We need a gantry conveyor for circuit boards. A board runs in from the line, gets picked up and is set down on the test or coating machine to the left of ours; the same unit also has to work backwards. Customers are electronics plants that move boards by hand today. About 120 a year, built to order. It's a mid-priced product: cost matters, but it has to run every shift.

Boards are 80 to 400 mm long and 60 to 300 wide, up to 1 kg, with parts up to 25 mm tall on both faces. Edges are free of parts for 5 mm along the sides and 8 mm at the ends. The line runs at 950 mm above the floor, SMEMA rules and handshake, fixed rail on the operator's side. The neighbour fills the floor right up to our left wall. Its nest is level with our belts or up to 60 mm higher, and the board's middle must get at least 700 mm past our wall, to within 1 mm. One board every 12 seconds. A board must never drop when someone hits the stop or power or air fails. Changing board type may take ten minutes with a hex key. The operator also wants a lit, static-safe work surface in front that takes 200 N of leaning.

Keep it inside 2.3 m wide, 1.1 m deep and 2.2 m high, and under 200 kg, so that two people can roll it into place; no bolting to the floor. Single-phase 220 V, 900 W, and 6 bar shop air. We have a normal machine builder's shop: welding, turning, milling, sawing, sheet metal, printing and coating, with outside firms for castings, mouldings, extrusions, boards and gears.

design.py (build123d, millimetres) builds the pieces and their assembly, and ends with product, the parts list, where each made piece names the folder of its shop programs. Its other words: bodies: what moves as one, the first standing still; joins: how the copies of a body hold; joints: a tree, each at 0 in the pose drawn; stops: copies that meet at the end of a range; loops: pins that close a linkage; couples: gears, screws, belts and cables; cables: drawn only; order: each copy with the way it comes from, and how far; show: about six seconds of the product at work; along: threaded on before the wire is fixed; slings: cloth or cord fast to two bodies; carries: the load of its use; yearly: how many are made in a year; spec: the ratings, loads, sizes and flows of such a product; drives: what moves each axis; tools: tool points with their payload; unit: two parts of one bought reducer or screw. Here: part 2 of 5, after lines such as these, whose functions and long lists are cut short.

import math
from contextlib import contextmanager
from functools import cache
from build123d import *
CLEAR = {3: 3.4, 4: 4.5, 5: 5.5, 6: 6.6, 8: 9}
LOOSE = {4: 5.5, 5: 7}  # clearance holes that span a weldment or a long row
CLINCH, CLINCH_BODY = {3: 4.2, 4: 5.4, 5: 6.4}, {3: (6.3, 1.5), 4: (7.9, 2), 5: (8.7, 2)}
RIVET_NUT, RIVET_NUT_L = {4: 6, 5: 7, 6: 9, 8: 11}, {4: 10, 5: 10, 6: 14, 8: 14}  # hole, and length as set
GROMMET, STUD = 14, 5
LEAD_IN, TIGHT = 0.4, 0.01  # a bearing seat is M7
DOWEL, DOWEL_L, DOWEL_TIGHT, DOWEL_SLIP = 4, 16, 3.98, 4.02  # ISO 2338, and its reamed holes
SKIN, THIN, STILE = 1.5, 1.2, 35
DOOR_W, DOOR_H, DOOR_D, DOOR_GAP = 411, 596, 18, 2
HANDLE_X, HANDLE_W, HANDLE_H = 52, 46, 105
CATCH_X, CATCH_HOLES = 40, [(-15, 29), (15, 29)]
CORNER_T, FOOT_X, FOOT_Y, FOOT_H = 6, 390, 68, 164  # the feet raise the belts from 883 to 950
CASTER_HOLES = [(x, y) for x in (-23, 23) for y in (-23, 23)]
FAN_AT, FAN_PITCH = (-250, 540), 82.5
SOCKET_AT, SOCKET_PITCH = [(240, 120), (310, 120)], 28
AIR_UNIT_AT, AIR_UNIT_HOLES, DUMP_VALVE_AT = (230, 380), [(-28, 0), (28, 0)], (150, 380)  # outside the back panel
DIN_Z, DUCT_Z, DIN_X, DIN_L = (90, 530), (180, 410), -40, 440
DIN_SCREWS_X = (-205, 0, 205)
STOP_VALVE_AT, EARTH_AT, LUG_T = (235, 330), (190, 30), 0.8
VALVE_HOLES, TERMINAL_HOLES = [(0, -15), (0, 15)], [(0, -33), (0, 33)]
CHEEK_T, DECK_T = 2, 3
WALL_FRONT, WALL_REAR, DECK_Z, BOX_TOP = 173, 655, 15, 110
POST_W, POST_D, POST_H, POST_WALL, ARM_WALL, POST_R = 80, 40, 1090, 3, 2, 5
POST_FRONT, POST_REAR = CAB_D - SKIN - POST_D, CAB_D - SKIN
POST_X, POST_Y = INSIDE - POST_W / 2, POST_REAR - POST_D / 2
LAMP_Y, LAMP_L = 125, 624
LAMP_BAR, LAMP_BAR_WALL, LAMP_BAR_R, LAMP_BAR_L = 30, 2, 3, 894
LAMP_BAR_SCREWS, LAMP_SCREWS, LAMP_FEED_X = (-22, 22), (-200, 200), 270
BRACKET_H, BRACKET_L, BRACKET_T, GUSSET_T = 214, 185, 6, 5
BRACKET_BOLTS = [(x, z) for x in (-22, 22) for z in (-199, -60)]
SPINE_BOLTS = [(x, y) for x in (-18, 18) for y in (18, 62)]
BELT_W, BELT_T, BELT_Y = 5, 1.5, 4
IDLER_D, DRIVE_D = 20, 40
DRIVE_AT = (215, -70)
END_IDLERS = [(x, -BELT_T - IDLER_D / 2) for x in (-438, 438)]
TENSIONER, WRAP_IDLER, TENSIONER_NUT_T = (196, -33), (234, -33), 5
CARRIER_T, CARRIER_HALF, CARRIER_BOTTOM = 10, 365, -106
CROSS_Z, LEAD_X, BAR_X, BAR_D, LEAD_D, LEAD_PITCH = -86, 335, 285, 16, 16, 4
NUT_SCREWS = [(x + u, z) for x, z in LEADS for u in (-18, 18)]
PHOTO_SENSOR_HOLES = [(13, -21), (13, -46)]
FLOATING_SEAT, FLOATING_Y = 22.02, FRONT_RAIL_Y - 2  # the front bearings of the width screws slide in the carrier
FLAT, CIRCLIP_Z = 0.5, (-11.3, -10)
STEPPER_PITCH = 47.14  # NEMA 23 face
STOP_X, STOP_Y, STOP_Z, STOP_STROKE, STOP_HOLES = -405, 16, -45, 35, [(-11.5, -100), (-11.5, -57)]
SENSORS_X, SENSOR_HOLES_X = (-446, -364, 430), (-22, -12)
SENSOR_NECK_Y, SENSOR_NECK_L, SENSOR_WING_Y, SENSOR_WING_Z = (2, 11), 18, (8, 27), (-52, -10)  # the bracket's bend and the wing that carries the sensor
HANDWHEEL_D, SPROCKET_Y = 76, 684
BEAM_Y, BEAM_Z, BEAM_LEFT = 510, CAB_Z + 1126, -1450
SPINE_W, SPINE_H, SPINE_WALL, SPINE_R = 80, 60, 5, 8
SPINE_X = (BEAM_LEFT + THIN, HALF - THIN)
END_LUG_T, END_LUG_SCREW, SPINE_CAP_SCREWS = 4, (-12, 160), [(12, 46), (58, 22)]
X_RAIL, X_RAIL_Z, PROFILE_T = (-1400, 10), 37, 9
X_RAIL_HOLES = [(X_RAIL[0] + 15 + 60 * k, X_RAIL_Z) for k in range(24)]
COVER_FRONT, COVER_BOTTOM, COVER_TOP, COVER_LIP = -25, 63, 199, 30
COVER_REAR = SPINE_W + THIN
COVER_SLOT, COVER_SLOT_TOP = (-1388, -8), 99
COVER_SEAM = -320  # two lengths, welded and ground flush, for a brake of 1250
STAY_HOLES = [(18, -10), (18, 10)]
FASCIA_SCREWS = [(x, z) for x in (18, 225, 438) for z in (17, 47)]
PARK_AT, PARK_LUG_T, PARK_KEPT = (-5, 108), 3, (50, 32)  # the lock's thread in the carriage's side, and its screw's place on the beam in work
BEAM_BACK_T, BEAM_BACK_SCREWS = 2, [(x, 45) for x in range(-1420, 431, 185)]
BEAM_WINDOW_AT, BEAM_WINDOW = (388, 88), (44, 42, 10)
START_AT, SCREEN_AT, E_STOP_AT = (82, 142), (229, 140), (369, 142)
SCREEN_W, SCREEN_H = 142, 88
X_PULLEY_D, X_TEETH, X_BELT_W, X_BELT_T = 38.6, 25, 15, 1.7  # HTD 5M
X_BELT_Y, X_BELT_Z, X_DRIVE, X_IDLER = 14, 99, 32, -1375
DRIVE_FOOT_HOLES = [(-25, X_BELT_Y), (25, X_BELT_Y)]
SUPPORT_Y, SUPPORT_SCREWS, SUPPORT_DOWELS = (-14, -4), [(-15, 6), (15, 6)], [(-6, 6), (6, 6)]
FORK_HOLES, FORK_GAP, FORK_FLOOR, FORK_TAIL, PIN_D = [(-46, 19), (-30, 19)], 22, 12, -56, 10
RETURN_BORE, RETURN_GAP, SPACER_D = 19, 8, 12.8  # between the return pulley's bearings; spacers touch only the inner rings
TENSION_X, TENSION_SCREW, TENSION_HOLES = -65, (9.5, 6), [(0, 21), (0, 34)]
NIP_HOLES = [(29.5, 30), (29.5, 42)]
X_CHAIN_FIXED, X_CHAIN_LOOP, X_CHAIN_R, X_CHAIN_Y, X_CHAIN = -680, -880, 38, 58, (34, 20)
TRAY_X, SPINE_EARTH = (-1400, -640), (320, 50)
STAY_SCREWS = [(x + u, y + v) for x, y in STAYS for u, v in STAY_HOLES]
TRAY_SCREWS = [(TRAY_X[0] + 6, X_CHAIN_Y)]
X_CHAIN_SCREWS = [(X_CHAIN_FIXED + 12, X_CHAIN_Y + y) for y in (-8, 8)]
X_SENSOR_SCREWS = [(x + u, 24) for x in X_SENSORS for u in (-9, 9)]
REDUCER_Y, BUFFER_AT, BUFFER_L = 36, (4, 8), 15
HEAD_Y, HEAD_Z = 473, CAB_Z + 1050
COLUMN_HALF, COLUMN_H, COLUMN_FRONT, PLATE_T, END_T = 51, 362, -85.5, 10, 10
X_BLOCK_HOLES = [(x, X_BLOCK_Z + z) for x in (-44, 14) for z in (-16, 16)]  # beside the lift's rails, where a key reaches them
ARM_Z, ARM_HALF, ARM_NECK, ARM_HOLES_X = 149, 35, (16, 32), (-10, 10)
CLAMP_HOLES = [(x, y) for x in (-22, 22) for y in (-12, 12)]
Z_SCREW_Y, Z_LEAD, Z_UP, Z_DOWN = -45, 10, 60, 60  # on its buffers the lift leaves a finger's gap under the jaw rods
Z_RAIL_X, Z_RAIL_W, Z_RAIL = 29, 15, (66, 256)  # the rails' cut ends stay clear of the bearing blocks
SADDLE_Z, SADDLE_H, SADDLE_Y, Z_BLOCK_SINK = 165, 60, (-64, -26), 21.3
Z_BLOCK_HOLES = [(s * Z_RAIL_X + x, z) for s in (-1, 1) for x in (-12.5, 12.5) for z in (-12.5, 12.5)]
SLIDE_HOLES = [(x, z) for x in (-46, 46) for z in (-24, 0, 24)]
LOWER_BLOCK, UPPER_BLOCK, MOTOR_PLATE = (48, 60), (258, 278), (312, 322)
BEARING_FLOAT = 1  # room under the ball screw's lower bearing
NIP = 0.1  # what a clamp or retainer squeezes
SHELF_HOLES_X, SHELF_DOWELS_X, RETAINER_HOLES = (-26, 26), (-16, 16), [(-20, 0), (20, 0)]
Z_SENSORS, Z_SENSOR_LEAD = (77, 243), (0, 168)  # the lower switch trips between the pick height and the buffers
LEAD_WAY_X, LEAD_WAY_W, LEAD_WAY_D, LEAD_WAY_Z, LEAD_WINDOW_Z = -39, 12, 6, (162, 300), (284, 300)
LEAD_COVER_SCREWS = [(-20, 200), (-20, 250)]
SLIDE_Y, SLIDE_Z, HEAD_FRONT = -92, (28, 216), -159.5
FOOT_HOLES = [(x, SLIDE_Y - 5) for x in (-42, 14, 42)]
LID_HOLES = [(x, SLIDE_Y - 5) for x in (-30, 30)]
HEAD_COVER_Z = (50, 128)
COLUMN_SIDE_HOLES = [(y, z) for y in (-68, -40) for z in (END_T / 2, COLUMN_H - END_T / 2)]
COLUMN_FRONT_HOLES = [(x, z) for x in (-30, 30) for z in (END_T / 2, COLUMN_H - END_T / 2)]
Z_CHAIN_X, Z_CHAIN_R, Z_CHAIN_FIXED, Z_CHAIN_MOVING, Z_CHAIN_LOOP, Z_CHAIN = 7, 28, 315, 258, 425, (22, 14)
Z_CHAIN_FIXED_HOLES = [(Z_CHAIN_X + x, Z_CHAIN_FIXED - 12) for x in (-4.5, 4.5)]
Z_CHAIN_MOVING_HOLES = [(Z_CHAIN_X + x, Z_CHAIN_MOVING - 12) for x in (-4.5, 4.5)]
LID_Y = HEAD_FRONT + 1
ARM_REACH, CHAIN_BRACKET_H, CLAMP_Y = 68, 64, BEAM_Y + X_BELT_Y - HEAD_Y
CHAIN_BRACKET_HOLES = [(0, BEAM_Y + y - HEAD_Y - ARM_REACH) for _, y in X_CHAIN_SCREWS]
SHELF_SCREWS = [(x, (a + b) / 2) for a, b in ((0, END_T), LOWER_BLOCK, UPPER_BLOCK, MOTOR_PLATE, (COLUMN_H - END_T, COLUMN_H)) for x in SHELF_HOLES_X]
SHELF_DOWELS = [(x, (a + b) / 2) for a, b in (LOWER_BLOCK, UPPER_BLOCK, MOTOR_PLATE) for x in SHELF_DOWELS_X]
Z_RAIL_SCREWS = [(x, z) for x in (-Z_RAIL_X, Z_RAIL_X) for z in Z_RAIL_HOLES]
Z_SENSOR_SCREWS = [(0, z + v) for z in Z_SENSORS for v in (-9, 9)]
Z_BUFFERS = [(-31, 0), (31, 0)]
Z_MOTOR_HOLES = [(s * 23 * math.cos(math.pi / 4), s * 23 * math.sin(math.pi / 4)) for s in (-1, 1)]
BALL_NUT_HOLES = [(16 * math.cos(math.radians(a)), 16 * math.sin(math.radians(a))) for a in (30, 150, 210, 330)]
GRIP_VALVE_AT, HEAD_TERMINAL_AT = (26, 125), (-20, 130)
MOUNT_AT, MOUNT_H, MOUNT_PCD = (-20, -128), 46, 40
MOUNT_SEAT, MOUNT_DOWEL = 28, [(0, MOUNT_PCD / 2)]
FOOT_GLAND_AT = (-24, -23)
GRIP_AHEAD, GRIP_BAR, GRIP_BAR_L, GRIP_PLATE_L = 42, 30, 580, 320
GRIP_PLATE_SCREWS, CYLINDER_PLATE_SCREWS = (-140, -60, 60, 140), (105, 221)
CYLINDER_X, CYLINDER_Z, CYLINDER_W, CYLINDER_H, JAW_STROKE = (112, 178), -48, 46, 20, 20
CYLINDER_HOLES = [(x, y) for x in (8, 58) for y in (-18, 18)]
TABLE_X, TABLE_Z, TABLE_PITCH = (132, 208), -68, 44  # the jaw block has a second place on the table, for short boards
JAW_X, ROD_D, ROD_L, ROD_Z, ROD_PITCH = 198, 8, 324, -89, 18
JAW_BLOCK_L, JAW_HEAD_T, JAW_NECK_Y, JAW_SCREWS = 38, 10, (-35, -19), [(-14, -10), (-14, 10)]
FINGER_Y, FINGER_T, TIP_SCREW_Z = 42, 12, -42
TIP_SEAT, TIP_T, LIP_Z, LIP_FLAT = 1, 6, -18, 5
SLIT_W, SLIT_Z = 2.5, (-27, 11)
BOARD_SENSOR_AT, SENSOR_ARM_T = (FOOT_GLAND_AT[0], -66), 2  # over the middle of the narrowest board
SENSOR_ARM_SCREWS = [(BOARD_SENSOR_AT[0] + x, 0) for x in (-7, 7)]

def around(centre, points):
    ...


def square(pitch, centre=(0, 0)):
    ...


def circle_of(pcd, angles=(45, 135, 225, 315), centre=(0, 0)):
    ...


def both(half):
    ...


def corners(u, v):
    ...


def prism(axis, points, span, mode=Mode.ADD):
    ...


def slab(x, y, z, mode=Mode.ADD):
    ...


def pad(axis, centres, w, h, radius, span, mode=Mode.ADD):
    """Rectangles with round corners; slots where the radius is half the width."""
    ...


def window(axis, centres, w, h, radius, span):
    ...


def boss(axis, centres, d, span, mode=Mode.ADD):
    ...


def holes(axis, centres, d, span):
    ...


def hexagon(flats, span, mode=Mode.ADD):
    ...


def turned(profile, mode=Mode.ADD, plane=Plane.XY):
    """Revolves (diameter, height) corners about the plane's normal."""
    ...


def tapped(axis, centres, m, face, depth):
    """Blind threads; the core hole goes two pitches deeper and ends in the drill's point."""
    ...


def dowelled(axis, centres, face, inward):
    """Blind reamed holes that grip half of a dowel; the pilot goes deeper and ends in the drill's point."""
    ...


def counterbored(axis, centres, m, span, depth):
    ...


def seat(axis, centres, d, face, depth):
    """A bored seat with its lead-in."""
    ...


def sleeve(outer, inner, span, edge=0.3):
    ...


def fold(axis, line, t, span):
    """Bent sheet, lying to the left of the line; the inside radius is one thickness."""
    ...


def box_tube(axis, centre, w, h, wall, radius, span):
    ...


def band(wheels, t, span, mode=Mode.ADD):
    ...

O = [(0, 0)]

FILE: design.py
def sensor_bracket(end):
    """Its bend lies under the belt, which leaves 28 free for parts under the board."""
    with BuildPart() as p:
        fold("Y", [(SKIN, -SENSOR_NECK_L), (SKIN, 0), (-27, 0)], SKIN, SENSOR_NECK_Y)
        slab((-27, -SKIN), (-11, SENSOR_NECK_Y[0]), (-SKIN, 0))
        slab((0, SKIN), SENSOR_WING_Y, SENSOR_WING_Z)
        holes("Z", [(x, -5) for x in SENSOR_HOLES_X], CLEAR[3], (-SKIN, 0))
        holes("X", PHOTO_SENSOR_HOLES, CLINCH[3], (0, SKIN))
        if end:
            mirror(about=Plane.YZ.offset(SKIN / 2), mode=Mode.REPLACE)
    return p.part


@cache
def make_sensor_bracket():
    return sensor_bracket(end=False)


@cache
def make_end_sensor_bracket():
    """The same blank bent the other way, for the room between the rail's left end and the board stop"""
    return sensor_bracket(end=True)


# Beam

@cache
def make_bracket_back():
    with BuildPart() as p:
        pad("Y", [(0, -BRACKET_H / 2)], POST_W, BRACKET_H, 2, (-BRACKET_T, 0))
        holes("Y", BRACKET_BOLTS, CLEAR[8], (-BRACKET_T, 0))
    return p.part


@cache
def make_bracket_seat():
    with BuildPart() as p:
        slab(both(POST_W / 2), (-BRACKET_L, -BRACKET_T), (-BRACKET_T, 0))
        window("Z", around((0, BEAM_Y - POST_FRONT), SPINE_BOLTS), 12, 7, 3.5, (-BRACKET_T, 0))
    return p.part


@cache
def make_bracket_gusset():
    top = -BRACKET_T
    with BuildPart() as p:
        prism("X", [(top, top), (-BRACKET_L, top), (-BRACKET_L, -13), (-140, -15, 30), (-20, -85, 30), (-14, -185), (top, -185)], both(GUSSET_T / 2))
    return p.part


@cache
def make_spine():
    """The rail's threads are match-drilled from its own rail; the two are marked as a pair"""
    top, front = (SPINE_H - SPINE_WALL, SPINE_H), (0, SPINE_WALL)
    with BuildPart() as p:
        box_tube("X", (SPINE_W / 2, SPINE_H / 2), SPINE_W, SPINE_H, SPINE_WALL, SPINE_R, (SPINE_X[0] + END_LUG_T, SPINE_X[1] - END_LUG_T))
        holes("Z", [q for x in both(POST_X) for q in around((x, 0), SPINE_BOLTS)], RIVET_NUT[6], front)
        holes("Y", X_RAIL_HOLES, 5, front)
        holes("Y", FASCIA_SCREWS, 4, front)
        holes("Y", [PARK_KEPT], 5, front)
        holes("Y", BEAM_BACK_SCREWS, 4, (SPINE_W - SPINE_WALL, SPINE_W))
        holes("Z", around((X_DRIVE, 0), DRIVE_FOOT_HOLES) + around((X_IDLER, 0), FORK_HOLES + around((TENSION_X, 0), TENSION_HOLES)), 5, top)
        holes("Z", STAY_SCREWS + TRAY_SCREWS + X_CHAIN_SCREWS, 4, top)
        holes("Z", X_SENSOR_SCREWS, 3, top)
        holes("Z", [SPINE_EARTH], 5, top)
    return p.part


@cache
def make_spine_cap():
    """Takes the lower screws of a beam end"""
    with BuildPart() as p:
        pad("X", [(SPINE_W / 2, SPINE_H / 2)], SPINE_W - 6, SPINE_H - 6, SPINE_R - 3, (0, END_LUG_T))
        holes("X", SPINE_CAP_SCREWS, 4, (0, END_LUG_T))
    return p.part


X_PROFILE_SECTION = [(0, 0), (0, SPINE_H), (-13, SPINE_H), (-13, 51), (-6, 51), (-6, 48), (-PROFILE_T, 48), (-PROFILE_T, 27), (-12, 27), (-12, 22), (-5, 22), (-5, 16),
                     (-PROFILE_T, 16), (-PROFILE_T, 0)]


@cache
def make_x_profile():
    """The rail's seat, with a reference ledge under it."""
    with BuildPart() as p:
        prism("X", X_PROFILE_SECTION, X_RAIL)
        holes("Y", X_RAIL_HOLES, LOOSE[5], (-PROFILE_T, 0))
    return p.part


@cache
def make_fascia():
    with BuildPart() as p:
        slab((X_RAIL[1] + 1, SPINE_X[1] - 0.8), (-2, 0), (0, SPINE_H))
        holes("Y", FASCIA_SCREWS, CLEAR[4], (-2, 0))
        holes("Y", [PARK_KEPT], CLEAR[5], (-2, 0))
    return p.part


@cache
def make_park_lug():
    """For rolling, a screw through it pulls the carriage against the right buffer; a finger's gap stays between the two"""
    y, z, right = HEAD_Y + PARK_AT[0] - BEAM_Y, HEAD_Z + PARK_AT[1] - BEAM_Z, 31
    with BuildPart() as p:
        fold("Z", [(right, y - 8), (right, -2), (12, -2)], PARK_LUG_T, (z - 25, z + 25))
        holes("X", [(y, z)], CLEAR[5], (right - PARK_LUG_T, right))
        holes("Y", FASCIA_SCREWS[:2], CLEAR[4], (-2 - PARK_LUG_T, -2))
    return p.part


def cover_length(span):
    fold("X", [(COVER_REAR, COVER_TOP - COVER_LIP), (COVER_REAR, COVER_TOP), (COVER_FRONT, COVER_TOP), (COVER_FRONT, COVER_BOTTOM)], THIN, span)
    slab(COVER_SLOT, (COVER_FRONT, 0), (0, COVER_SLOT_TOP), Mode.SUBTRACT)
    holes("Z", STAY_SCREWS, LOOSE[4], (COVER_TOP - THIN, COVER_TOP))


@cache
def make_beam_cover():
    with BuildPart() as p:
        cover_length((SPINE_X[0], COVER_SEAM))
    return p.part


@cache
def make_control_housing():
    with BuildPart() as p:
        cover_length((COVER_SEAM, SPINE_X[1]))
        holes("Y", [START_AT, E_STOP_AT], 22.4, (COVER_FRONT, 0))  # IEC 60947-5-1, size 22
        window("Y", [SCREEN_AT], SCREEN_W - 9, SCREEN_H - 9, 1, (COVER_FRONT, 0))
    return p.part


@cache
def make_beam_end():
    with BuildPart() as p:
        prism("X", [(-2, 0.5), (COVER_REAR, 0.5), (COVER_REAR, COVER_TOP, 2 * THIN), (COVER_FRONT, COVER_TOP, 2 * THIN), (COVER_FRONT, COVER_BOTTOM), (-2, COVER_BOTTOM)], (0, THIN))
        holes("X", [END_LUG_SCREW] + SPINE_CAP_SCREWS, LOOSE[4], (0, THIN))
    return p.part


@cache
def make_end_lug():
    """Welded into the cover for the upper screw of a beam end"""
    (y, z), root = END_LUG_SCREW, COVER_FRONT + THIN
    with BuildPart() as p:
        prism("X", [(root, z - 15), (y + 8, z - 15, 4), (y + 8, z + 15, 4), (root, z + 15)], (0, END_LUG_T))
        holes("X", [END_LUG_SCREW], 4, (0, END_LUG_T))
    return p.part


@cache
def make_beam_back():
    """Stiffens the spine, and leaves a slot under the cover's lip for the motor lead"""
    low, high, ends, sheet = 125, COVER_TOP - COVER_LIP - 1, (SPINE_X[0] + 0.8, SPINE_X[1] - 0.8), (0, BEAM_BACK_T)
    with BuildPart() as p:
        prism("Y", [(ends[0], 35), (ends[1], 35), (ends[1], high), (X_DRIVE + 33, high), (X_DRIVE + 33, 66, 5), (X_DRIVE - 33, 66, 5), (X_DRIVE - 33, low, 5), (ends[0], low)], sheet)
        holes("Y", BEAM_BACK_SCREWS, LOOSE[4], sheet)
        window("Y", [BEAM_WINDOW_AT], *BEAM_WINDOW, sheet)
    return p.part


@cache
def make_cover_stay():
    high = COVER_TOP - THIN - SPINE_H
    with BuildPart() as p:
        fold("Y", [(28, high), (0, high), (0, 0), (28, 0)], 2, both(17))
        holes("Z", STAY_HOLES, CLEAR[4], (0, 2))
        holes("Z", STAY_HOLES, CLINCH[4], (high - 2, high))
    return p.part


@cache
def make_chain_tray():
    with BuildPart() as p:
        fold("X", [(-20, 8), (-20, 0), (20, 0), (20, 8)], 1, TRAY_X)
        holes("Z", around((0, -X_CHAIN_Y), TRAY_SCREWS + X_CHAIN_SCREWS), CLEAR[4], (0, 1))
    return p.part


@cache
def make_drive_housing():
    """Carries the reducer, the pulley's support and the right buffer"""
    axis, front = (0, X_BELT_Z - SPINE_H), SUPPORT_Y[1]
    with BuildPart() as p:
        prism("X", [(front, 0), (REDUCER_Y, 0), (REDUCER_Y, 70), (REDUCER_Y - 10, 70), (REDUCER_Y - 10, 12), (front, 12)], both(32))
        holes("Z", DRIVE_FOOT_HOLES, CLEAR[5], (0, 12))
        seat("Y", [axis], 40.05, REDUCER_Y, -10)
        counterbored("Y", circle_of(52, centre=axis), 5, (REDUCER_Y - 10, REDUCER_Y), 5)
        tapped("Y", SUPPORT_SCREWS, 5, front, 11.5)
        dowelled("Y", SUPPORT_DOWELS, front, 1)
        tapped("X", [BUFFER_AT], 4, -32, 10)
        tapped("X", NIP_HOLES, 3, -32, 7)
    return p.part


@cache
def make_pulley_support():
    """Its 6804 bearing carries the pulley's hub, so that the belt's pull doesn't overhang the reducer"""
    axis = (0, X_BELT_Z - SPINE_H)
    with BuildPart() as p:
        prism("Y", [(-22, 0.5, 2), (22, 0.5, 2), (22, axis[1] + 22, 15), (-22, axis[1] + 22, 15)], SUPPORT_Y)
        seat("Y", [axis], 32 - TIGHT, SUPPORT_Y[1], -7)
        holes("Y", [axis], 28, SUPPORT_Y)
        holes("Y", SUPPORT_SCREWS, CLEAR[5], SUPPORT_Y)
        holes("Y", SUPPORT_DOWELS, DOWEL_SLIP, SUPPORT_Y)
    return p.part


@cache
def make_idler_fork():
    """The tension screw draws it along its slots"""
    axis, sides = (0, X_BELT_Z - SPINE_H), (X_BELT_Y - 19, X_BELT_Y + 19)
    with BuildPart() as p:
        prism("Y", [(FORK_TAIL, 0), (25, 0), (25, 50, 3), (-10, 50, 6), (-24, FORK_FLOOR, 11), (FORK_TAIL, FORK_FLOOR)], sides)
        window("Z", [(0, X_BELT_Y)], 140, FORK_GAP, 0, (FORK_FLOOR, 60))
        holes("Y", [axis], PIN_D, sides)
        window("Z", FORK_HOLES, 11.5, CLEAR[5], CLEAR[5] / 2, (0, FORK_FLOOR))
        tapped("X", [BUFFER_AT], 4, 25, -10)
        tapped("X", NIP_HOLES, 3, 25, -7)
        tapped("X", [TENSION_SCREW], 5, FORK_TAIL, 15)
        holes("Z", [(0, sides[1] - 4)], 4, (axis[1], 50))
    return p.part


@cache
def make_tension_block():
    with BuildPart() as p:
        slab(both(5), (3, 41), (0, FORK_FLOOR))
        holes("Z", TENSION_HOLES, CLEAR[5], (0, FORK_FLOOR))
        holes("X", [TENSION_SCREW], CLEAR[5], both(5))
    return p.part


@cache
def make_nip_guard():
    """Stands between the belt's runs in front of a pulley"""
    with BuildPart() as p:
        pad("X", [(10.5, X_BELT_Z - SPINE_H)], 49, 30, 2, (0, 2))
        holes("X", NIP_HOLES, CLEAR[3], (0, 2))
    return p.part


@cache
def make_pulley_spacer():
    with BuildPart() as p:
        turned(corners((PIN_D + 0.1, SPACER_D), (0, 1)))
    return p.part


@cache
def make_bearing_spacer():
    """Backs one inner ring on the other, so that the pin isn't pressed in through the balls. Its collar centres it in the pulley until the pin comes"""
    with BuildPart() as p:
        turned(corners((PIN_D + 0.2, SPACER_D), (0, RETURN_GAP)))
        turned(corners((SPACER_D, RETURN_BORE - 0.8), (2, RETURN_GAP - 2)))
    return p.part


# Head

@cache
def make_carriage_plate():
    """Ledges line up the lift's rails, and dowels its bearings and motor. The gripper's lead and tube rise in a groove in its back"""
    front, back = (-PLATE_T, 0), (0, -PLATE_T)
    with BuildPart() as p:
        slab(both(COLUMN_HALF), front, (0, COLUMN_H))
        for s in (-1, 1):
            slab((s * (Z_RAIL_X + Z_RAIL_W / 2), s * COLUMN_HALF), (-PLATE_T - 1, -PLATE_T), Z_RAIL)
        counterbored("Y", X_BLOCK_HOLES + [(x, ARM_Z) for x in ARM_HOLES_X], 5, (-PLATE_T - 1, 0), 6.5)
        counterbored("Y", SHELF_SCREWS, 4, back, 4.5)
        holes("Y", SHELF_DOWELS, DOWEL_SLIP, front)
        holes("Y", Z_RAIL_SCREWS + Z_SENSOR_SCREWS + LEAD_COVER_SCREWS, 3, front)
        holes("Y", [Z_SENSOR_LEAD], 10, front)
        tapped("X", [PARK_AT], 5, COLUMN_HALF, -13)
        for (low, high), depth in ((LEAD_WAY_Z, LEAD_WAY_D), (LEAD_WINDOW_Z, PLATE_T)):
            window("Y", [(LEAD_WAY_X, (low + high) / 2)], LEAD_WAY_W, high - low + LEAD_WAY_W, LEAD_WAY_W / 2, (-depth, 0))
    return p.part


@cache
def make_lead_cover():
    """Closes the groove in the carriage plate"""
    (x, low), (_, high) = LEAD_COVER_SCREWS
    with BuildPart() as p:
        prism("Y", [(*c, 3) for c in corners((1 - COLUMN_HALF, x + 6), (low - 8, high + 8))], (0, 1))
        holes("Y", LEAD_COVER_SCREWS, CLEAR[3], (0, 1))
    return p.part


@cache
def make_belt_arm():
    """Reaches from the carriage to the belt; its neck stays a finger's gap (ISO 13854) from the ends of the cover's slot"""
    half = [(ARM_NECK[0], 0), (*ARM_NECK, 7), (ARM_HALF, ARM_NECK[1]), (ARM_HALF, ARM_REACH)]
    with BuildPart() as p:
        prism("Z", half + [(-x, *rest) for x, *rest in half[::-1]], both(5))
        tapped("Y", [(x, 0) for x in ARM_HOLES_X], 5, 0, 13)
        holes("Z", around((0, CLAMP_Y), CLAMP_HOLES), 4, both(5))
        tapped("Y", [(x, 0) for x in both(8)], 4, ARM_REACH, -10)
    return p.part


@cache
def make_belt_clamp():
    """Its grooves take six teeth of each end of the belt"""
    with BuildPart() as p:
        slab(both(ARM_HALF), both(17), (0, 8))
        window("Z", O, 2 * ARM_HALF, X_BELT_W + 2, 0, (0, X_BELT_T - NIP))
        window("Z", [(x, 0) for x in range(-30, 31, 5)], 3.2, X_BELT_W + 1.6, 1.6, (0, X_BELT_T + 2.1))
        holes("Z", CLAMP_HOLES, CLEAR[4], (0, 8))
    return p.part


@cache
def make_chain_bracket():
    """Takes the moving end of the beam's cable chain"""
    with BuildPart() as p:
        fold("X", [(42, CHAIN_BRACKET_H), (0, CHAIN_BRACKET_H), (0, -5)], 2, both(15))
        holes("Y", [(x, 0) for x in both(8)], CLEAR[4], (0, 2))
        holes("Z", CHAIN_BRACKET_HOLES, CLINCH[4], (CHAIN_BRACKET_H - 2, CHAIN_BRACKET_H))
    return p.part


def shelf(half, front, t, radius=5):
    """A plate that stands out from the carriage. Origin: on the ball screw's axis."""
    back = -PLATE_T - Z_SCREW_Y
    prism("Z", [(-half, back), (-half, front, radius), (half, front, radius), (half, back)], (0, t))
    tapped("Y", [(x, t / 2) for x in SHELF_HOLES_X], 4, back, -12)


def pinned_shelf(half, front, t):
    shelf(half, front, t)
    dowelled("Y", [(x, t / 2) for x in SHELF_DOWELS_X], -PLATE_T - Z_SCREW_Y, -1)


def column_end():
    front = COLUMN_FRONT - Z_SCREW_Y
    shelf(COLUMN_HALF, front, END_T)
    tapped("Y", [(x, END_T / 2) for x, z in COLUMN_FRONT_HOLES[::2]], 3, front, 8)
    for x in both(COLUMN_HALF):
        tapped("X", [(y - Z_SCREW_Y, END_T / 2) for y, z in COLUMN_SIDE_HOLES[::2]], 3, x, math.copysign(8, -x))


@cache
def make_column_foot():
    with BuildPart() as p:
        column_end()
    return p.part


@cache
def make_column_cap():
    with BuildPart() as p:
        column_end()
        window("Z", O, 43, 43, 4, (0, END_T))
    return p.part


@cache
def make_lower_bearing_block():
    """Its bearing slides in the seat, so that the upper pair alone locates the screw"""
    t = LOWER_BLOCK[1] - LOWER_BLOCK[0]
    with BuildPart() as p:
        pinned_shelf(38, -19, t)
        seat("Z", O, FLOATING_SEAT, t, -7 - BEARING_FLOAT)  # bearing 608
        holes("Z", O, 18, (0, t))
        holes("Z", Z_BUFFERS, 4, (0, t))
    return p.part


@cache
def make_upper_bearing_block():
    t = UPPER_BLOCK[1] - UPPER_BLOCK[0]
    with BuildPart() as p:
        pinned_shelf(38, -19, t)
        seat("Z", O, 22 - TIGHT, t, NIP - 14)  # two bearings 708
        holes("Z", O, 18, (0, t))
        tapped("Z", RETAINER_HOLES, 4, t, -10)
    return p.part


@cache
def make_bearing_retainer():
    with BuildPart() as p:
        pad("Z", O, 52, 30, 8, (0, 2))
        holes("Z", O, 18, (0, 2))
        holes("Z", RETAINER_HOLES, CLEAR[4], (0, 2))
    return p.part


@cache
def make_motor_plate():
    t = MOTOR_PLATE[1] - MOTOR_PLATE[0]
    with BuildPart() as p:
        pinned_shelf(34, -22, t)
        seat("Z", O, 30.05, t, -t)  # servo flange 40: pilot 30, bolt circle 46
        holes("Z", Z_MOTOR_HOLES, 4, (0, t))
    return p.part


@cache
def make_saddle():
    """Joins the two guide blocks and the ball nut; its rear rib trips the switches"""
    front, back = (y - Z_SCREW_Y for y in SADDLE_Y)
    with BuildPart() as p:
        prism("Z", [(-50, front), (50, front), (50, back), (6, back), (6, back + 8), (-6, back + 8), (-6, back), (-50, back)], both(SADDLE_H / 2))
        holes("Z", O, 24.25, both(SADDLE_H))
        tapped("Z", BALL_NUT_HOLES, 4, -SADDLE_H / 2, 9.5)
        counterbored("Y", Z_BLOCK_HOLES, 3, (front, back), Z_BLOCK_SINK)
        tapped("Y", SLIDE_HOLES, 4, front, 11)
    return p.part


@cache
def make_slide_spacer():
    with BuildPart() as p:
        slab(both(4), (0, SADDLE_Y[0] - SLIDE_Y), both(SADDLE_H / 2))
        holes("Y", [(0, z) for x, z in SLIDE_HOLES if x > 0], CLEAR[4], (0, 30))
    return p.part


@cache
def make_slide_plate():
    plate = (-PLATE_T, 0)
    with BuildPart() as p:
        slab(both(COLUMN_HALF), plate, SLIDE_Z)
        counterbored("Y", around((0, SADDLE_Z), SLIDE_HOLES), 4, plate, 4.5)
        holes("Y", around(GRIP_VALVE_AT, VALVE_HOLES) + around(HEAD_TERMINAL_AT, TERMINAL_HOLES), 3, plate)
        tapped("Z", around((0, -SLIDE_Y), FOOT_HOLES), 5, SLIDE_Z[0], 13)
        tapped("Z", around((0, -SLIDE_Y), LID_HOLES), 3, SLIDE_Z[1], -8)
        for x in both(COLUMN_HALF):
            tapped("X", [(-5, z) for z in HEAD_COVER_Z], 3, x, math.copysign(8, -x))
    return p.part


@cache
def make_slide_foot():
    """Origin: on the gripper mount's axis."""
    x, y = MOUNT_AT
    with BuildPart() as p:
        prism("Z", [(-COLUMN_HALF - x, SLIDE_Y - y), (-COLUMN_HALF - x, -29, 3), (COLUMN_HALF - x, -29, 3), (COLUMN_HALF - x, SLIDE_Y - y)], (0, PLATE_T))
        holes("Z", around((-x, -y), FOOT_HOLES), CLEAR[5], (0, PLATE_T))
        holes("Z", circle_of(MOUNT_PCD), CLEAR[5], (0, PLATE_T))
        seat("Z", O, MOUNT_SEAT, 0, PLATE_T)
        holes("Z", MOUNT_DOWEL, DOWEL_SLIP, (0, PLATE_T))
        holes("Z", [FOOT_GLAND_AT], 6, (0, PLATE_T))
    return p.part


@cache
def make_column_side():
    with BuildPart() as p:
        pad("X", [(-38.5, COLUMN_H / 2)], 77, COLUMN_H, 1, both(0.5))
        holes("X", COLUMN_SIDE_HOLES, CLEAR[3], both(1))
        holes("X", [PARK_AT], CLEAR[5], both(1))
    return p.part


@cache
def make_column_front():
    sheet = (-SKIN, 0)
    with BuildPart() as p:
        fold("Z", [(-40.5, 12), (-40.5, -SKIN), (40.5, -SKIN), (40.5, 12)], SKIN, (END_T + 1, COLUMN_H - END_T - 1))
        slab(both(40.5 - 2 * SKIN), sheet, (0, COLUMN_H))
        holes("Y", COLUMN_FRONT_HOLES, CLEAR[3], sheet)
        holes("Y", Z_CHAIN_FIXED_HOLES, CLINCH[3], sheet)
        window("Y", [(Z_CHAIN_X, Z_CHAIN_FIXED - 30)], 16, 20, 4, sheet)
    return p.part


@cache
def make_head_cover():
    side, rear = COLUMN_HALF + 1, SLIDE_Y + 5 - HEAD_FRONT
    with BuildPart() as p:
        fold("Z", [(-side, rear), (-side, 0), (side, 0), (side, rear)], 1, (SLIDE_Z[0], SLIDE_Z[1] + SKIN))
        holes("X", [(SLIDE_Y - 5 - HEAD_FRONT, z) for z in HEAD_COVER_Z], CLEAR[3], both(side))
    return p.part


@cache
def make_head_lid():
    """Closes the head cover; its upright tab takes the cable chain. Origin: under the tab's front face."""
    with BuildPart() as p:
        fold("X", [(0, Z_CHAIN_MOVING - SLIDE_Z[1]), (0, 0), (10, 0)], SKIN, (Z_CHAIN_X - 12, Z_CHAIN_X + 12))
        slab(both(COLUMN_HALF - 0.3), (2 * SKIN, SLIDE_Y - LID_Y), (0, SKIN))
        holes("Z", around((0, -LID_Y), LID_HOLES), CLEAR[3], (0, SKIN))
        holes("Y", around((0, -SLIDE_Z[1]), Z_CHAIN_MOVING_HOLES), CLINCH[3], (0, SKIN))
        window("Z", [(Z_CHAIN_X, 13)], 18, 14, 3, (0, SKIN))
    return p.part


# Gripper

@cache
def make_gripper_mount():
    """A spigot centres each end, and a dowel clocks it."""
    spigot = MOUNT_SEAT - 0.05
    with BuildPart() as p:
        turned([(20, -4), (spigot - 1, -4), (spigot, -3.5), (spigot, 0), (63, 0), (64, 0.5), (64, 19.5), (63, 20), (52, 20), (52, 24), (56, 24),
                (56, MOUNT_H - 0.5), (55, MOUNT_H), (spigot, MOUNT_H), (spigot, MOUNT_H + 3.5), (spigot - 1, MOUNT_H + 4), (20, MOUNT_H + 4)])
        for face, inward in ((0, 1), (MOUNT_H, -1)):
            tapped("Z", circle_of(MOUNT_PCD), 5, face, 12 * inward)
            dowelled("Z", MOUNT_DOWEL, face, inward)
    return p.part


@cache
def make_gripper_plate():
    end, edge, lobe, mount = GRIP_PLATE_L / 2, GRIP_BAR / 2, GRIP_AHEAD + 33, (0, GRIP_AHEAD)
    with BuildPart() as p:
        prism("Z", [(-end, -edge, 2), (end, -edge, 2), (end, edge, 2), (34, edge, 8), (34, lobe, 15), (-34, lobe, 15), (-34, edge, 8), (-end, edge, 2)], (0, PLATE_T))
        counterbored("Z", [(x, 0) for x in GRIP_PLATE_SCREWS], 5, (PLATE_T, 0), 5.5)
        holes("Z", circle_of(MOUNT_PCD, centre=mount), CLEAR[5], (0, PLATE_T))
        seat("Z", [mount], MOUNT_SEAT, PLATE_T, -PLATE_T)
        holes("Z", around(mount, MOUNT_DOWEL), DOWEL_SLIP, (0, PLATE_T))
        holes("Z", SENSOR_ARM_SCREWS, 4, (0, PLATE_T))
    return p.part


@cache
def make_sensor_arm():
    """Holds the board sensor near the fixed rail"""
    x, y = BOARD_SENSOR_AT
    with BuildPart() as p:
        prism("Z", [(x - 13, y - 13, 10), (x + 13, y - 13, 10), (x + 13, 8, 3), (x - 13, 8, 3)], (0, SENSOR_ARM_T))
        holes("Z", SENSOR_ARM_SCREWS, CLEAR[4], (0, SENSOR_ARM_T))
        holes("Z", [BOARD_SENSOR_AT], 12.5, (0, SENSOR_ARM_T))
    return p.part


BAR_QUARTER = [(15, 4), (15, 14), (14, 15), (4, 15), (4, 13), (8.2, 13), (8.2, 9.6), (4.6, 6), (-4.6, 6), (-8.2, 9.6), (-8.2, 13), (-4, 13)]
GRIP_BAR_SECTION = [(c * u - s * v, s * u + c * v) for c, s in ((1, 0), (0, 1), (-1, 0), (0, -1)) for u, v in BAR_QUARTER]


@cache
def make_gripper_bar():
    """Profile 30 x 30 with slots of 8."""
    with BuildPart() as p:
        prism("X", GRIP_BAR_SECTION, both(GRIP_BAR_L / 2))
        holes("X", O, 6.8, both(GRIP_BAR_L / 2))
    return p.part


@cache
def make_cylinder_plate():
    """Slides under the bar for boards of 160 to 470, and from 70 with the jaw blocks in their inner places. Origin: over the cylinder's closed end."""
    start, (near, far), plate = CYLINDER_X[0], CYLINDER_PLATE_SCREWS, (-8, 0)
    with BuildPart() as p:
        prism("Z", [(*c, 3) for c in corners((near - 8 - start, far + 8 - start), both(CYLINDER_W / 2 + 2))], plate)
        counterbored("Z", [(x - start, 0) for x in CYLINDER_PLATE_SCREWS], 5, plate, 5)
        counterbored("Z", CYLINDER_HOLES, 4, plate[::-1], 4.5)
    return p.part

def jaw_blank():
    (front, rear), top, bottom = JAW_NECK_Y, TABLE_Z - ROD_Z, -ROD_PITCH - ROD_D
    with BuildPart() as p:
        prism("X", [(front, top + 4, 1), (front, bottom, 4), (rear, bottom, 4), (rear, top - JAW_HEAD_T, 5.5), (18, top - JAW_HEAD_T, 2), (18, top + 4)], both(JAW_BLOCK_L / 2))
    return p.part


@cache
def make_jaw_block():
    """Its ledge squares it to the table. The narrow neck leaves a finger on each side of it for widths from 92; under that both go in front.

    Origin: on the upper rod's axis."""
    rods, top, blank = [(0, 0), (0, -ROD_PITCH)], TABLE_Z - ROD_Z, jaw_blank()
    with BuildPart() as p:
        add(blank)
        slab(both(JAW_BLOCK_L / 2), both(CYLINDER_W / 2), (top, top + 4), Mode.SUBTRACT)
        holes("Y", rods, ROD_D + 0.1, JAW_NECK_Y)
        holes("X", around((sum(JAW_NECK_Y) / 2, 0), rods), 4, (0, JAW_BLOCK_L / 2))
        holes("Z", [(s * x, y) for s in (-1, 1) for x, y in JAW_SCREWS], CLEAR[4], (top - JAW_HEAD_T, top))
    return p.part


@cache
def make_jaw_rod():
    with BuildPart() as p:
        sleeve(ROD_D, 0, both(ROD_L / 2), 0.5)
    return p.part


def finger_blank():
    with BuildPart() as p:
        prism("Y", [(-9, 9, 2), (-9, -33), (TIP_SEAT, -33, 3), (TIP_SEAT, -51), (9, -51, 2), (9, 9, 2)], both(FINGER_T / 2))
    return p.part


@cache
def make_finger():
    """A split clamp on both rods. Origin: on the upper rod's axis."""
    sides, blank = both(FINGER_T / 2), finger_blank()
    with BuildPart() as p:
        add(blank)
        holes("Y", [(0, 0), (0, -ROD_PITCH)], ROD_D + 0.02, sides)
        window("Y", [(0, sum(SLIT_Z) / 2)], SLIT_W, SLIT_Z[1] - SLIT_Z[0] + SLIT_W, SLIT_W / 2, sides)
        holes("X", [(0, -ROD_PITCH / 2)], CLEAR[4], (0, 9))
        holes("X", [(0, -ROD_PITCH / 2)], 4, (-9, 0))
        holes("X", [(0, TIP_SCREW_Z)], 3, (0, 9))
    return p.part


@cache
def make_finger_tip():
    """Dissipative acetal; the bevelled lip passes under the board's edge, and the nose over it. Origin: on its screw."""
    face, flat = -TIP_T, -TIP_T - LIP_FLAT
    nose = [(face, -7), (face - 4, -10), (face - 4, -12), (face, -13.5)]
    lip = [(face, LIP_Z), (flat, LIP_Z), (flat - 1.5, LIP_Z - 1), (flat - 1.5, LIP_Z - 3), (0, LIP_Z - 3, 2)]
    with BuildPart() as p:
        prism("Y", [(0, 9, 3.5), (face, 9), *nose, *lip], both(FINGER_T / 2))
        holes("X", O, CLEAR[3], (face, 0))
    return p.part


# Standard parts

CAP_HEADS = {3: (5.5, 2.5), 4: (7, 3), 5: (8.5, 4), 6: (10, 5), 8: (13, 6)}
BUTTON_HEADS = {3: (5.7, 2), 4: (7.6, 2.5), 5: (9.5, 3)}
NUTS = {"ISO4032 M5": (5, 8, 4.7), "ISO4032 M16": (16, 24, 14.8), "ISO4035 M12x1": (12, 18, 6), "ISO4035 M16x1.5": (16, 24, 8)}
WASHERS = {"Washer M4": (9, 4.3, 0.8), "Washer M5": (10, 5.3, 1), "Washer M8": (16, 8.4, 1.6), "Spine washer": (17, 6.4, 3), "Stay washer": (15, 5.3, 1.2),
           "Bearing shim": (22, 16, 1), "Sprocket spacer": (13, 10.1, 4)}
BEARINGS = {"625": (5, 8.5, 16, 5), "608": (8, 12.5, 22, 7), "708": (8, 13.4, 22, 7), "6804": (20, 23.8, 32, 7), "6900": (10, 13.8, 22, 6)}


@cache
def make_screw(size):
    kind, thread = size.split(" M")
    d, length = map(int, thread.split("x"))
    tip = min(0.12 * d, 0.6)
    shank = [(0, -length), (d - 2 * tip, -length), (d, tip - length)]
    if kind == "ISO4762":
        (head, key), top = CAP_HEADS[d], d
        crown = [(d, 0), (head, 0), (head, 0.9 * d), (0.9 * head, top)]
    elif kind == "ISO7380":
        (head, key), top = BUTTON_HEADS[d], 0.55 * d
        crown = [(d, 0), (head, 0), (head, 0.25 * top), (1.2 * key, top)]
    elif kind == "ISO10642":
        key, top, crown = BUTTON_HEADS[d][1], 0, [(d, -0.62 * d), (2.24 * d, 0)]
    else:
        key, top, crown = d / 2, 0, [(d, 0)]
    with BuildPart() as p:
        turned(shank + crown + [(0, top)])
        hexagon(key, (top - 0.4 * d, top), Mode.SUBTRACT)
    return p.part


@cache
def make_nut(size):
    d, flats, h = NUTS[size]
    with BuildPart() as p:
        hexagon(flats, (0, h))
        holes("Z", O, d, (0, h))
    return p.part


@cache
def make_ring(outer, inner, h):
    with BuildPart() as p:
        turned(corners((inner, outer), (0, h)))
    return p.part


def make_washer(name):
    return make_ring(*WASHERS[name])


def make_inner_ring(size):
    bore, race, _, width = BEARINGS[size]
    return make_ring(race, bore, width)


def make_outer_ring(size):
    _, race, outside, width = BEARINGS[size]
    return make_ring(outside, race + 0.6, width)


@cache
def make_clinch_nut(m):
    """Its knurl, which the press drives into the sheet, is left out"""
    body, h = CLINCH_BODY[m]
    with BuildPart() as p:
        turned([(m, -0.9), (CLINCH[m], -0.9), (CLINCH[m], 0), (body, 0), (body, h), (m, h)])
    return p.part


@cache
def make_stud(length):
    with BuildPart() as p:
        turned([(0, 0), (STUD, 0), (STUD, length - 0.6), (3.8, length), (0, length)])
    return p.part


@cache
def make_lock_nut():
    with BuildPart() as p:
        hexagon(8, (0, 4.7))
        turned([(0, 4.7), (7.5, 4.7), (6.4, 6.2), (0, 6.2)])
        holes("Z", O, 5, (0, 6.2))
    return p.part


@cache
def make_weld_nut():
    with BuildPart() as p:
        hexagon(24, (0, 13))
        holes("Z", O, 16, (0, 13))
    return p.part


@cache
def make_screw_lock_nut():
    with BuildPart() as p:
        pad("Z", O, 14, 14, 4, (0, 6.5))
        holes("Z", O, 8, (0, 6.5))
    return p.part


@cache
def make_circlip():
    with BuildPart() as p:
        turned(corners((19, 23.6), (0, 1.2)))
        slab(both(1.5), (0, 15), (0, 1.2), Mode.SUBTRACT)
    return p.part


def make_standoff():
    return make_ring(4.2, 3, 10)


def make_door_washer():
    return make_ring(9, 4.3, DOOR_GAP)


def make_earth_lock_washer():
    return make_ring(10, 5.3, 0.6)


@cache
def make_earth_lug():
    with BuildPart() as p:
        boss("Z", O, 10, (0, LUG_T))
        slab((0, 10), both(2), (0, LUG_T))
        boss("X", [(0, 2.5)], 4.6, (9, 18))
        holes("Z", O, 5.3, (0, LUG_T))
    return p.part


@cache
def make_grommet(wall, bore=10):
    """For a hole of 14 in a wall that lies under z = 0."""
    with BuildPart() as p:
        turned([(bore, 2), (16, 2), (18, 0), (GROMMET, 0), (GROMMET, -wall), (15.2, -wall), (13, -wall - 2), (bore, -wall - 2)])
    return p.part


@cache
def make_edge_trim(size, wall):
    """Lines a window in a wall that lies under z = 0."""
    w, h, radius = size
    with BuildPart() as p:
        for grow, span in ((2, (0, 1)), (0, (-wall, 0)), (0.7, (-wall - 1, -wall))):
            pad("Z", O, w + 2 * grow, h + 2 * grow, radius + grow, span)
        window("Z", O, w - 2, h - 2, radius - 1, (-wall - 1, 1))
    return p.part


@cache
def make_rivet_nut(m, wall):
    """As set, with its bulge behind the wall."""
    d, length = RIVET_NUT[m] + 0.05, RIVET_NUT_L[m]
    thread = m + 1 - length
    with BuildPart() as p:
        turned([(m + 0.6, 0), (d, 0), (d, -wall), (d + 3, -wall), (d + 3, thread), (d, thread), (d, 0.5 - length), (d - 1, -length), (m, -length), (m, thread), (m + 0.6, thread)])
    return p.part


@cache
def make_mat_stud():
    with BuildPart() as p:
        turned([(0, 0), (9, 0), (9, 1), (4, 1), (4, 4, 1), (0, 4)])
    return p.part


def make_legend_ring():
    return make_ring(60, 22.4, 1)


def make_button_nut():
    return make_ring(30, 22, 6)


@cache
def make_idler_pin():
    with BuildPart() as p:
        sleeve(PIN_D, 0, (0, 40), 0.5)
    return p.part


@cache
def make_dowel():
    with BuildPart() as p:
        sleeve(DOWEL, 0, (0, DOWEL_L), 0.4)
    return p.part


@cache
def make_stop_pad():
    with BuildPart() as p:
        turned([(0, -3), (8.4, -3), (10, 0), (0, 0)])
    return p.part


@cache
def make_pivot_screw():
    with BuildPart() as p:
        turned([(0, -8.2), (3.4, -8.2), (4, -7.7), (4, -3.2), (5, -3.2), (5, 0), (8.5, 0), (8.5, 4), (0, 4)])
        hexagon(3, (1.5, 4), Mode.SUBTRACT)
    return p.part


@cache
def make_idler_screw():
    """Its flat head ends within the board's free edge"""
    with BuildPart() as p:
        turned([(0, -16), (4, -16), (5, -15.5), (5, 0), (8.5, 0), (8.5, 1.5), (0, 1.5)])
        hexagon(3, (-1, 1.5), Mode.SUBTRACT)
    return p.part


@cache
def make_slot_nut():
    """Origin: under the slot's lips."""
    with BuildPart() as p:
        prism("X", [(-7, -4.5), (7, -4.5), (7, 0), (3.9, 0), (3.9, 1.5), (-3.9, 1.5), (-3.9, 0), (-7, 0)], both(8))
        holes("Z", O, 5, both(5))
    return p.part


@cache
def make_buffer():
    with BuildPart() as p:
        turned([(0, -8), (4, -8), (4, 0), (15, 0), (15, BUFFER_L, 1), (0, BUFFER_L)])
    return p.part


# Bought units of the cabinet

@cache
def make_levelling_foot():
    with BuildPart() as p:
        turned([(0, 0), (80, 0, 2), (80, 11, 3), (44, 25), (30, 27), (16, 27), (16, FOOT_H), (0, FOOT_H)])
        hexagon(24, (27, 39))
    return p.part


CASTER_AXLE = (-18, -43)


@cache
def make_caster_fork():
    with BuildPart() as p:
        pad("Z", O, 60, 60, 6, (-2.5, 0))
        holes("Z", CASTER_HOLES, CLEAR[6], (-2.5, 0))
        boss("Z", O, 44, (-12, -2.5))
        prism("X", [(19, -12), (-21, -12), (-30, -52, 8), (-8, -52, 8)], both(16.5))
        slab(both(13.5), both(50), (-80, -15), Mode.SUBTRACT)
        boss("X", [CASTER_AXLE], 8, both(18))
    return p.part


@cache
def make_caster_wheel():
    with BuildPart() as p:
        turned([(8, -13), (50, -13, 5), (50, 13, 5), (8, 13)])
    return p.part


def barbs(w, h, wall):
    """Spring catches on both sides of a body of width w that passes through a wall at y = 0."""
    for s in (-1, 1):
        prism("Z", [(s * (w / 2 - 1), wall), (s * (w / 2 + 0.7), wall), (s * (w / 2 - 1), wall + 8)], both(h / 2))


@cache
def make_door_handle():
    w, h = HANDLE_W - 8.4, HANDLE_H - 8.4
    with BuildPart() as p:
        pad("Y", O, HANDLE_W, HANDLE_H, 7, (-2.5, 0))
        pad("Y", O, w, h, 3, (0, 15))
        barbs(w, 30, THIN)
        window("Y", O, w - 4, h - 4, 3, (-2.5, 13))
    return p.part


@cache
def make_door_catch():
    with BuildPart() as p:
        slab(both(21), (22, 36), (0, 3))
        prism("X", [(THIN, 5), (22, 5), (22, 0), (36, 0), (36, 15), (THIN, 15)], both(10))
        holes("Z", CATCH_HOLES, CLEAR[3], (0, 3))
    return p.part


@cache
def make_rocker_switch():
    with BuildPart() as p:
        pad("Y", O, 31, 25, 1, (-2, 0))
        prism("Z", [(-12, -2), (12, -2), (12, -7), (0, -4), (-12, -3)], both(9))
        slab(both(14), (0, 24), both(11))
        barbs(28, 10, SKIN)
    return p.part


@cache
def make_cord_gland():
    with BuildPart() as p:
        turned([(0, -8), (16, -8), (16, 0), (15.2, 0), (15.2, 5.5), (21.2, 5.5), (21.2, 19), (15.2, 25), (0, 25)])
        hexagon(19, (0, 3.5))
        holes("Z", O, 8, (-8, 25))
    return p.part


@cache
def make_mains_plug():
    with BuildPart() as p:
        prism("Z", [(0, -6), (0, 6), (-22, 17, 5), (-44, 17), (-44, -17), (-22, -17, 5)], (0, 22))
        pad("X", [(-8, 7), (8, 7), (0, 16)], 1.5, 6, 0, (-62, -44))
    return p.part


@cache
def make_air_inlet():
    with BuildPart() as p:
        turned([(8, -22), (12, -22), (12, 0), (15, 0), (15, 2), (8, 2)])
    return p.part


@cache
def make_fan():
    with BuildPart() as p:
        pad("Z", O, 92, 92, 4, (0, 25))
        holes("Z", O, 86, (0, 25))
        holes("Z", square(FAN_PITCH), 4, (0, 25))
        boss("Z", O, 34, (3, 25))
        slab(both(44), both(2), (22, 25))
        for angle in range(0, 360, 72):
            prism("Z", circle_of(30, (angle, angle + 40)) + circle_of(82, (angle + 60, angle + 20)), (10, 12))
    return p.part


@cache
def make_line_socket():
    with BuildPart() as p:
        pad("Z", O, 36, 36, 3, (-4, 0))
        turned([(0, -20), (26.6, -20), (26.6, 12), (22, 12), (22, 2), (0, 2)])
        holes("Z", square(SOCKET_PITCH), 3, (-4, 0))
    return p.part


@cache
def make_din_rail():
    """EN 60715, 35 x 7.5."""
    half = [(0, 13.5), (-6.5, 13.5), (-6.5, 17.5), (-7.5, 17.5), (-7.5, 12.5), (-1, 12.5)]
    with BuildPart() as p:
        prism("X", half + [(y, -z) for y, z in half[::-1]], both(DIN_L / 2))
        holes("Y", [(x, 0) for x in DIN_SCREWS_X], CLEAR[4], (-1, 0))
    return p.part


@cache
def make_wire_duct():
    with BuildPart() as p:
        slab(both(DIN_L / 2), (-50, 0), both(20))
        slab(both(DIN_L / 2), (-50, -1.5), both(18.5), Mode.SUBTRACT)
        window("Y", [(x, 0) for x in range(-200, 201, 20)], 10, 50, 0, (-50, -8))
        holes("Y", [(x, 0) for x in DIN_SCREWS_X], CLEAR[4], (-1.5, 0))
    return p.part


# Width, height and depth of what sits on the mounting rails
DEVICES = {"Breaker": (36, 82, 70), "Line filter": (45, 80, 60), "Terminal row": (180, 48, 42), "Power supply": (40, 125, 113), "Fuse row": (32, 72, 56),
           "Controller": (130, 90, 86), "Stop monitor": (22.5, 99, 114), "Contactor": (45, 77, 86)}


@cache
def make_device(name):
    w, h, depth = DEVICES[name]
    half = [(5, h / 2), (-0.6 * depth, h / 2), (-0.6 * depth, h / 2 - 14), (-depth, h / 2 - 14)]
    foot = [(0, 17.5), (1, 17.5), (1, 17), (5, 18)]
    count = int(w // 10)
    with BuildPart() as p:
        prism("X", half + [(y, -z) for y, z in half[::-1]], both(w / 2))
        prism("X", foot + [(y, -z) for y, z in foot[::-1]], both(w / 2), Mode.SUBTRACT)
        window("Y", [(10 * k - 5 * (count - 1), z) for k in range(count) for z in both(h / 2 - 7)], 6, 6, 0, (-depth, 4 - 0.6 * depth))
    return p.part


def driver_case(w, pitch, depth):
    with BuildPart() as p:
        slab(both(w / 2), (-3, 0), both(pitch / 2 + 6))
        slab(both(w / 2), (-depth, 0), both(pitch / 2 - 8))
        holes("Y", [(0, z) for z in both(pitch / 2)], CLEAR[4], (-3, 0))
        window("Z", [(w / 2, y) for y in range(-12, 20 - depth, -12)], 16, 7, 0, both(pitch / 2))
        pad("Y", [(0, z) for z in (-0.28 * pitch, 0, 0.28 * pitch)], 14, 0.2 * pitch, 0, (-depth - 10, -depth))
    return p.part


@cache
def make_servo_drive():
    return driver_case(45, 156, 130)


@cache
def make_stepper_driver():
    return driver_case(34, 112, 76)


@cache
def make_air_unit():
    with BuildPart() as p:
        slab(both(35), (-2, 0), both(10))
        holes("Y", AIR_UNIT_HOLES, CLEAR[4], (-2, 0))
        pad("Z", [(0, -22)], 40, 44, 4, both(20))
        turned([(0, -100), (8, -100), (8, -90), (34, -90, 10), (34, 0), (28, 0), (28, 65, 3), (0, 65)], plane=Plane((0, -24, 0)))
        boss("Y", O, 36, (-60, -44))
    return p.part


@cache
def make_solenoid_valve(coils=(-1, 1)):
    with BuildPart() as p:
        slab(both(9), (-27, 0), both(28))
        for s in coils:
            slab(both(8), (-25, -3), (s * 28, s * 62))
            slab(both(8), (-45, -25), (s * 40, s * 60))
        holes("Y", VALVE_HOLES, CLEAR[3], (-27, 0))
    return p.part


# Bought units of the conveyor and the lamp

LAMP_TUBE_Z = -28


@cache
def make_lamp_fitting():
    with BuildPart() as p:
        slab(both(LAMP_L / 2), both(17), (-14, 0))
        for s in (-1, 1):
            prism("X", [(s * 17, -1), (s * 52, -27), (s * 52, -28), (s * 17, -2)], both(LAMP_L / 2))
            prism("X", [(-14, -14), (-14, -43, 12), (14, -43, 12), (14, -14)], (s * 295, s * 307))
        holes("Z", [(x, 0) for x in LAMP_SCREWS], 4, (-8, 0))
        holes("X", [(y, LAMP_TUBE_Z) for y in both(6.35)], 2.5, both(303))
    return p.part


@cache
def make_lamp_tube():
    with BuildPart() as p:
        boss("X", O, 26, both(295))
        boss("X", [(y, 0) for y in both(6.35)], 2.4, both(302))  # cap G13
    return p.part


@cache
def make_bar_plug():
    """Its ribs, which grip the tube, are left out"""
    with BuildPart() as p:
        pad("Z", O, LAMP_BAR, LAMP_BAR, 3, (0, 3))
        window("Z", O, LAMP_BAR - 14, LAMP_BAR - 14, 2, (2, 3))
        box_tube("Z", (0, 0), LAMP_BAR - 3.92, LAMP_BAR - 3.92, 2, 1, (-8, 0))
    return p.part


def motor_case(size, length, pilot, bolts, m, shaft, flange, pilot_h=2.5):
    """A square motor behind its face at z = 0, relieved along the corners for its screws."""
    pad("Z", O, size, size, 4, (0, length))
    boss("Z", O, pilot, (-pilot_h, 0))
    holes("Z", bolts, CLEAR[m], (0, flange))
    window("Z", square(2 * abs(bolts[0][0]) + 10), 2 * m + 10, 2 * m + 10, m, (flange, length))
    holes("Z", O, shaft + 0.1, (-2.5, length - 3))
    holes("Z", O, size / 2 + 1, (11.9, length - 11.9))


@cache
def make_motor_shaft(size, length, d, out, flat=False):
    with BuildPart() as p:
        sleeve(d, 0, (-out, length - 4), 0.5)
        boss("Z", O, size / 2, (12, length - 12))
        if d > 10:
            slab(both(2.5), (-9, 0), (2 - out, -8))  # key DIN 6885, 5 x 5
        if flat:
            slab(both(d), (d / 2 - FLAT, d), (-out, 15 - out), Mode.SUBTRACT)
    return p.part


@cache
def make_belt_motor():
    with BuildPart() as p:
        motor_case(57, 76, 38.1, square(STEPPER_PITCH), 4, 8, 5, pilot_h=1.6)
    return p.part


def width_screw(start):
    """Drawn without its thread"""
    front, rear = FLOATING_Y, WALL_REAR + DECK_T + 1
    with BuildPart() as p:
        turned([(0, start), (10, start), (10, front), (13, front), (13, front + 6), (LEAD_D, front + 8), (LEAD_D, rear - 8), (13, rear - 6), (13, rear),
                (10, rear), (10, SPROCKET_Y + 6), (0, SPROCKET_Y + 6)])
        window("Y", [(0, SPROCKET_Y - 9)], 10, 8, 0, (FLAT - 5, -6))
        if start < 0:
            window("Y", [(0, -10)], 10, 8, 0, (5 - FLAT, 6))
    return p.part


@cache
def make_width_screw():
    return width_screw(-30)


@cache
def make_second_screw():
    return width_screw(FLOATING_Y - 8)


@cache
def make_width_nut():
    with BuildPart() as p:
        boss("Z", O, 26, (0, 28))
        pad("Z", O, 46, 30, 12, (CARRIER_T, CARRIER_T + 5))
        holes("Z", around((LEAD_X, -CROSS_Z), NUT_SCREWS[:2]), CLEAR[4], (0, 28))
        holes("Z", O, LEAD_D + 0.1, (0, 28))
    return p.part


SPROCKET_SEAT = 34.6


@cache
def make_sprocket():
    """04C, 20 teeth."""
    teeth = [q for a in range(0, 360, 18) for q in circle_of(37.3, (a - 3, a + 3)) + circle_of(43, (a + 8, a + 10))]
    with BuildPart() as p:
        prism("Z", teeth, both(1.4))
        turned([(0, -15), (22, -15), (22, -3.5), (SPROCKET_SEAT, -3.5), (SPROCKET_SEAT, 3.5), (0, 3.5)])
        holes("Z", O, 10, both(15))
        holes("Y", [(0, -9)], 5, (0, -12))
    return p.part


@cache
def make_width_chain():
    """Drawn without its links"""
    wheels = [(x, 0, SPROCKET_SEAT / 2) for x in both(LEAD_X)]
    with BuildPart() as p:
        band(wheels, 6, both(3.5))
        band(wheels, 4.6, both(1.6), Mode.SUBTRACT)
    return p.part


@cache
def make_handwheel():
    d = HANDWHEEL_D
    with BuildPart() as p:
        turned([(10, 3), (26, 3), (26, 16), (d, 21, 5), (d, 38, 5), (d - 22, 38, 4), (d - 26, 31), (28, 31), (26, 36), (0, 36), (0, 30.5), (10, 30.5)])
        pad("Z", [(0, -8)], 14, 42, 7, (31, 43))  # folding handle, laid in
        holes("Y", [(0, 10)], 5, (0, -14))
    return p.part


@cache
def make_edge_belt():
    inner, outer = IDLER_D / 2, -IDLER_D / 2 - BELT_T
    with BuildPart() as p:
        band([(*END_IDLERS[0], inner), (*TENSIONER, outer), (*DRIVE_AT, DRIVE_D / 2), (*WRAP_IDLER, outer), (*END_IDLERS[1], inner)], BELT_T, both(BELT_W / 2))
    return p.part


@cache
def make_stop_cylinder():
    with BuildPart() as p:
        slab((-15, 11), (0, 2 * STOP_Y), (STOP_Z - 66, STOP_Z - 1))
        holes("Y", STOP_HOLES, CLEAR[3], (0, 2 * STOP_Y))
        holes("Z", [(0, STOP_Y)], 16, (STOP_Z - 58, STOP_Z + STOP_STROKE - 52))
        holes("Z", [(0, STOP_Y)], 6.1, (STOP_Z - 30, STOP_Z))
    return p.part


@cache
def make_stop_piston():
    with BuildPart() as p:
        turned([(0, -58), (15.9, -58), (15.9, -52), (6, -52), (6, 0), (5, 0), (5, 10), (0, 10)])
    return p.part


@cache
def make_photo_sensor():
    with BuildPart() as p:
        pad("X", [(20, -33.5)], 21, 38, 1.5, (0, 12))
        holes("X", PHOTO_SENSOR_HOLES, 3.2, (0, 12))
        boss("Z", [(6, 22)], 6, (-57, -52))
    return p.part
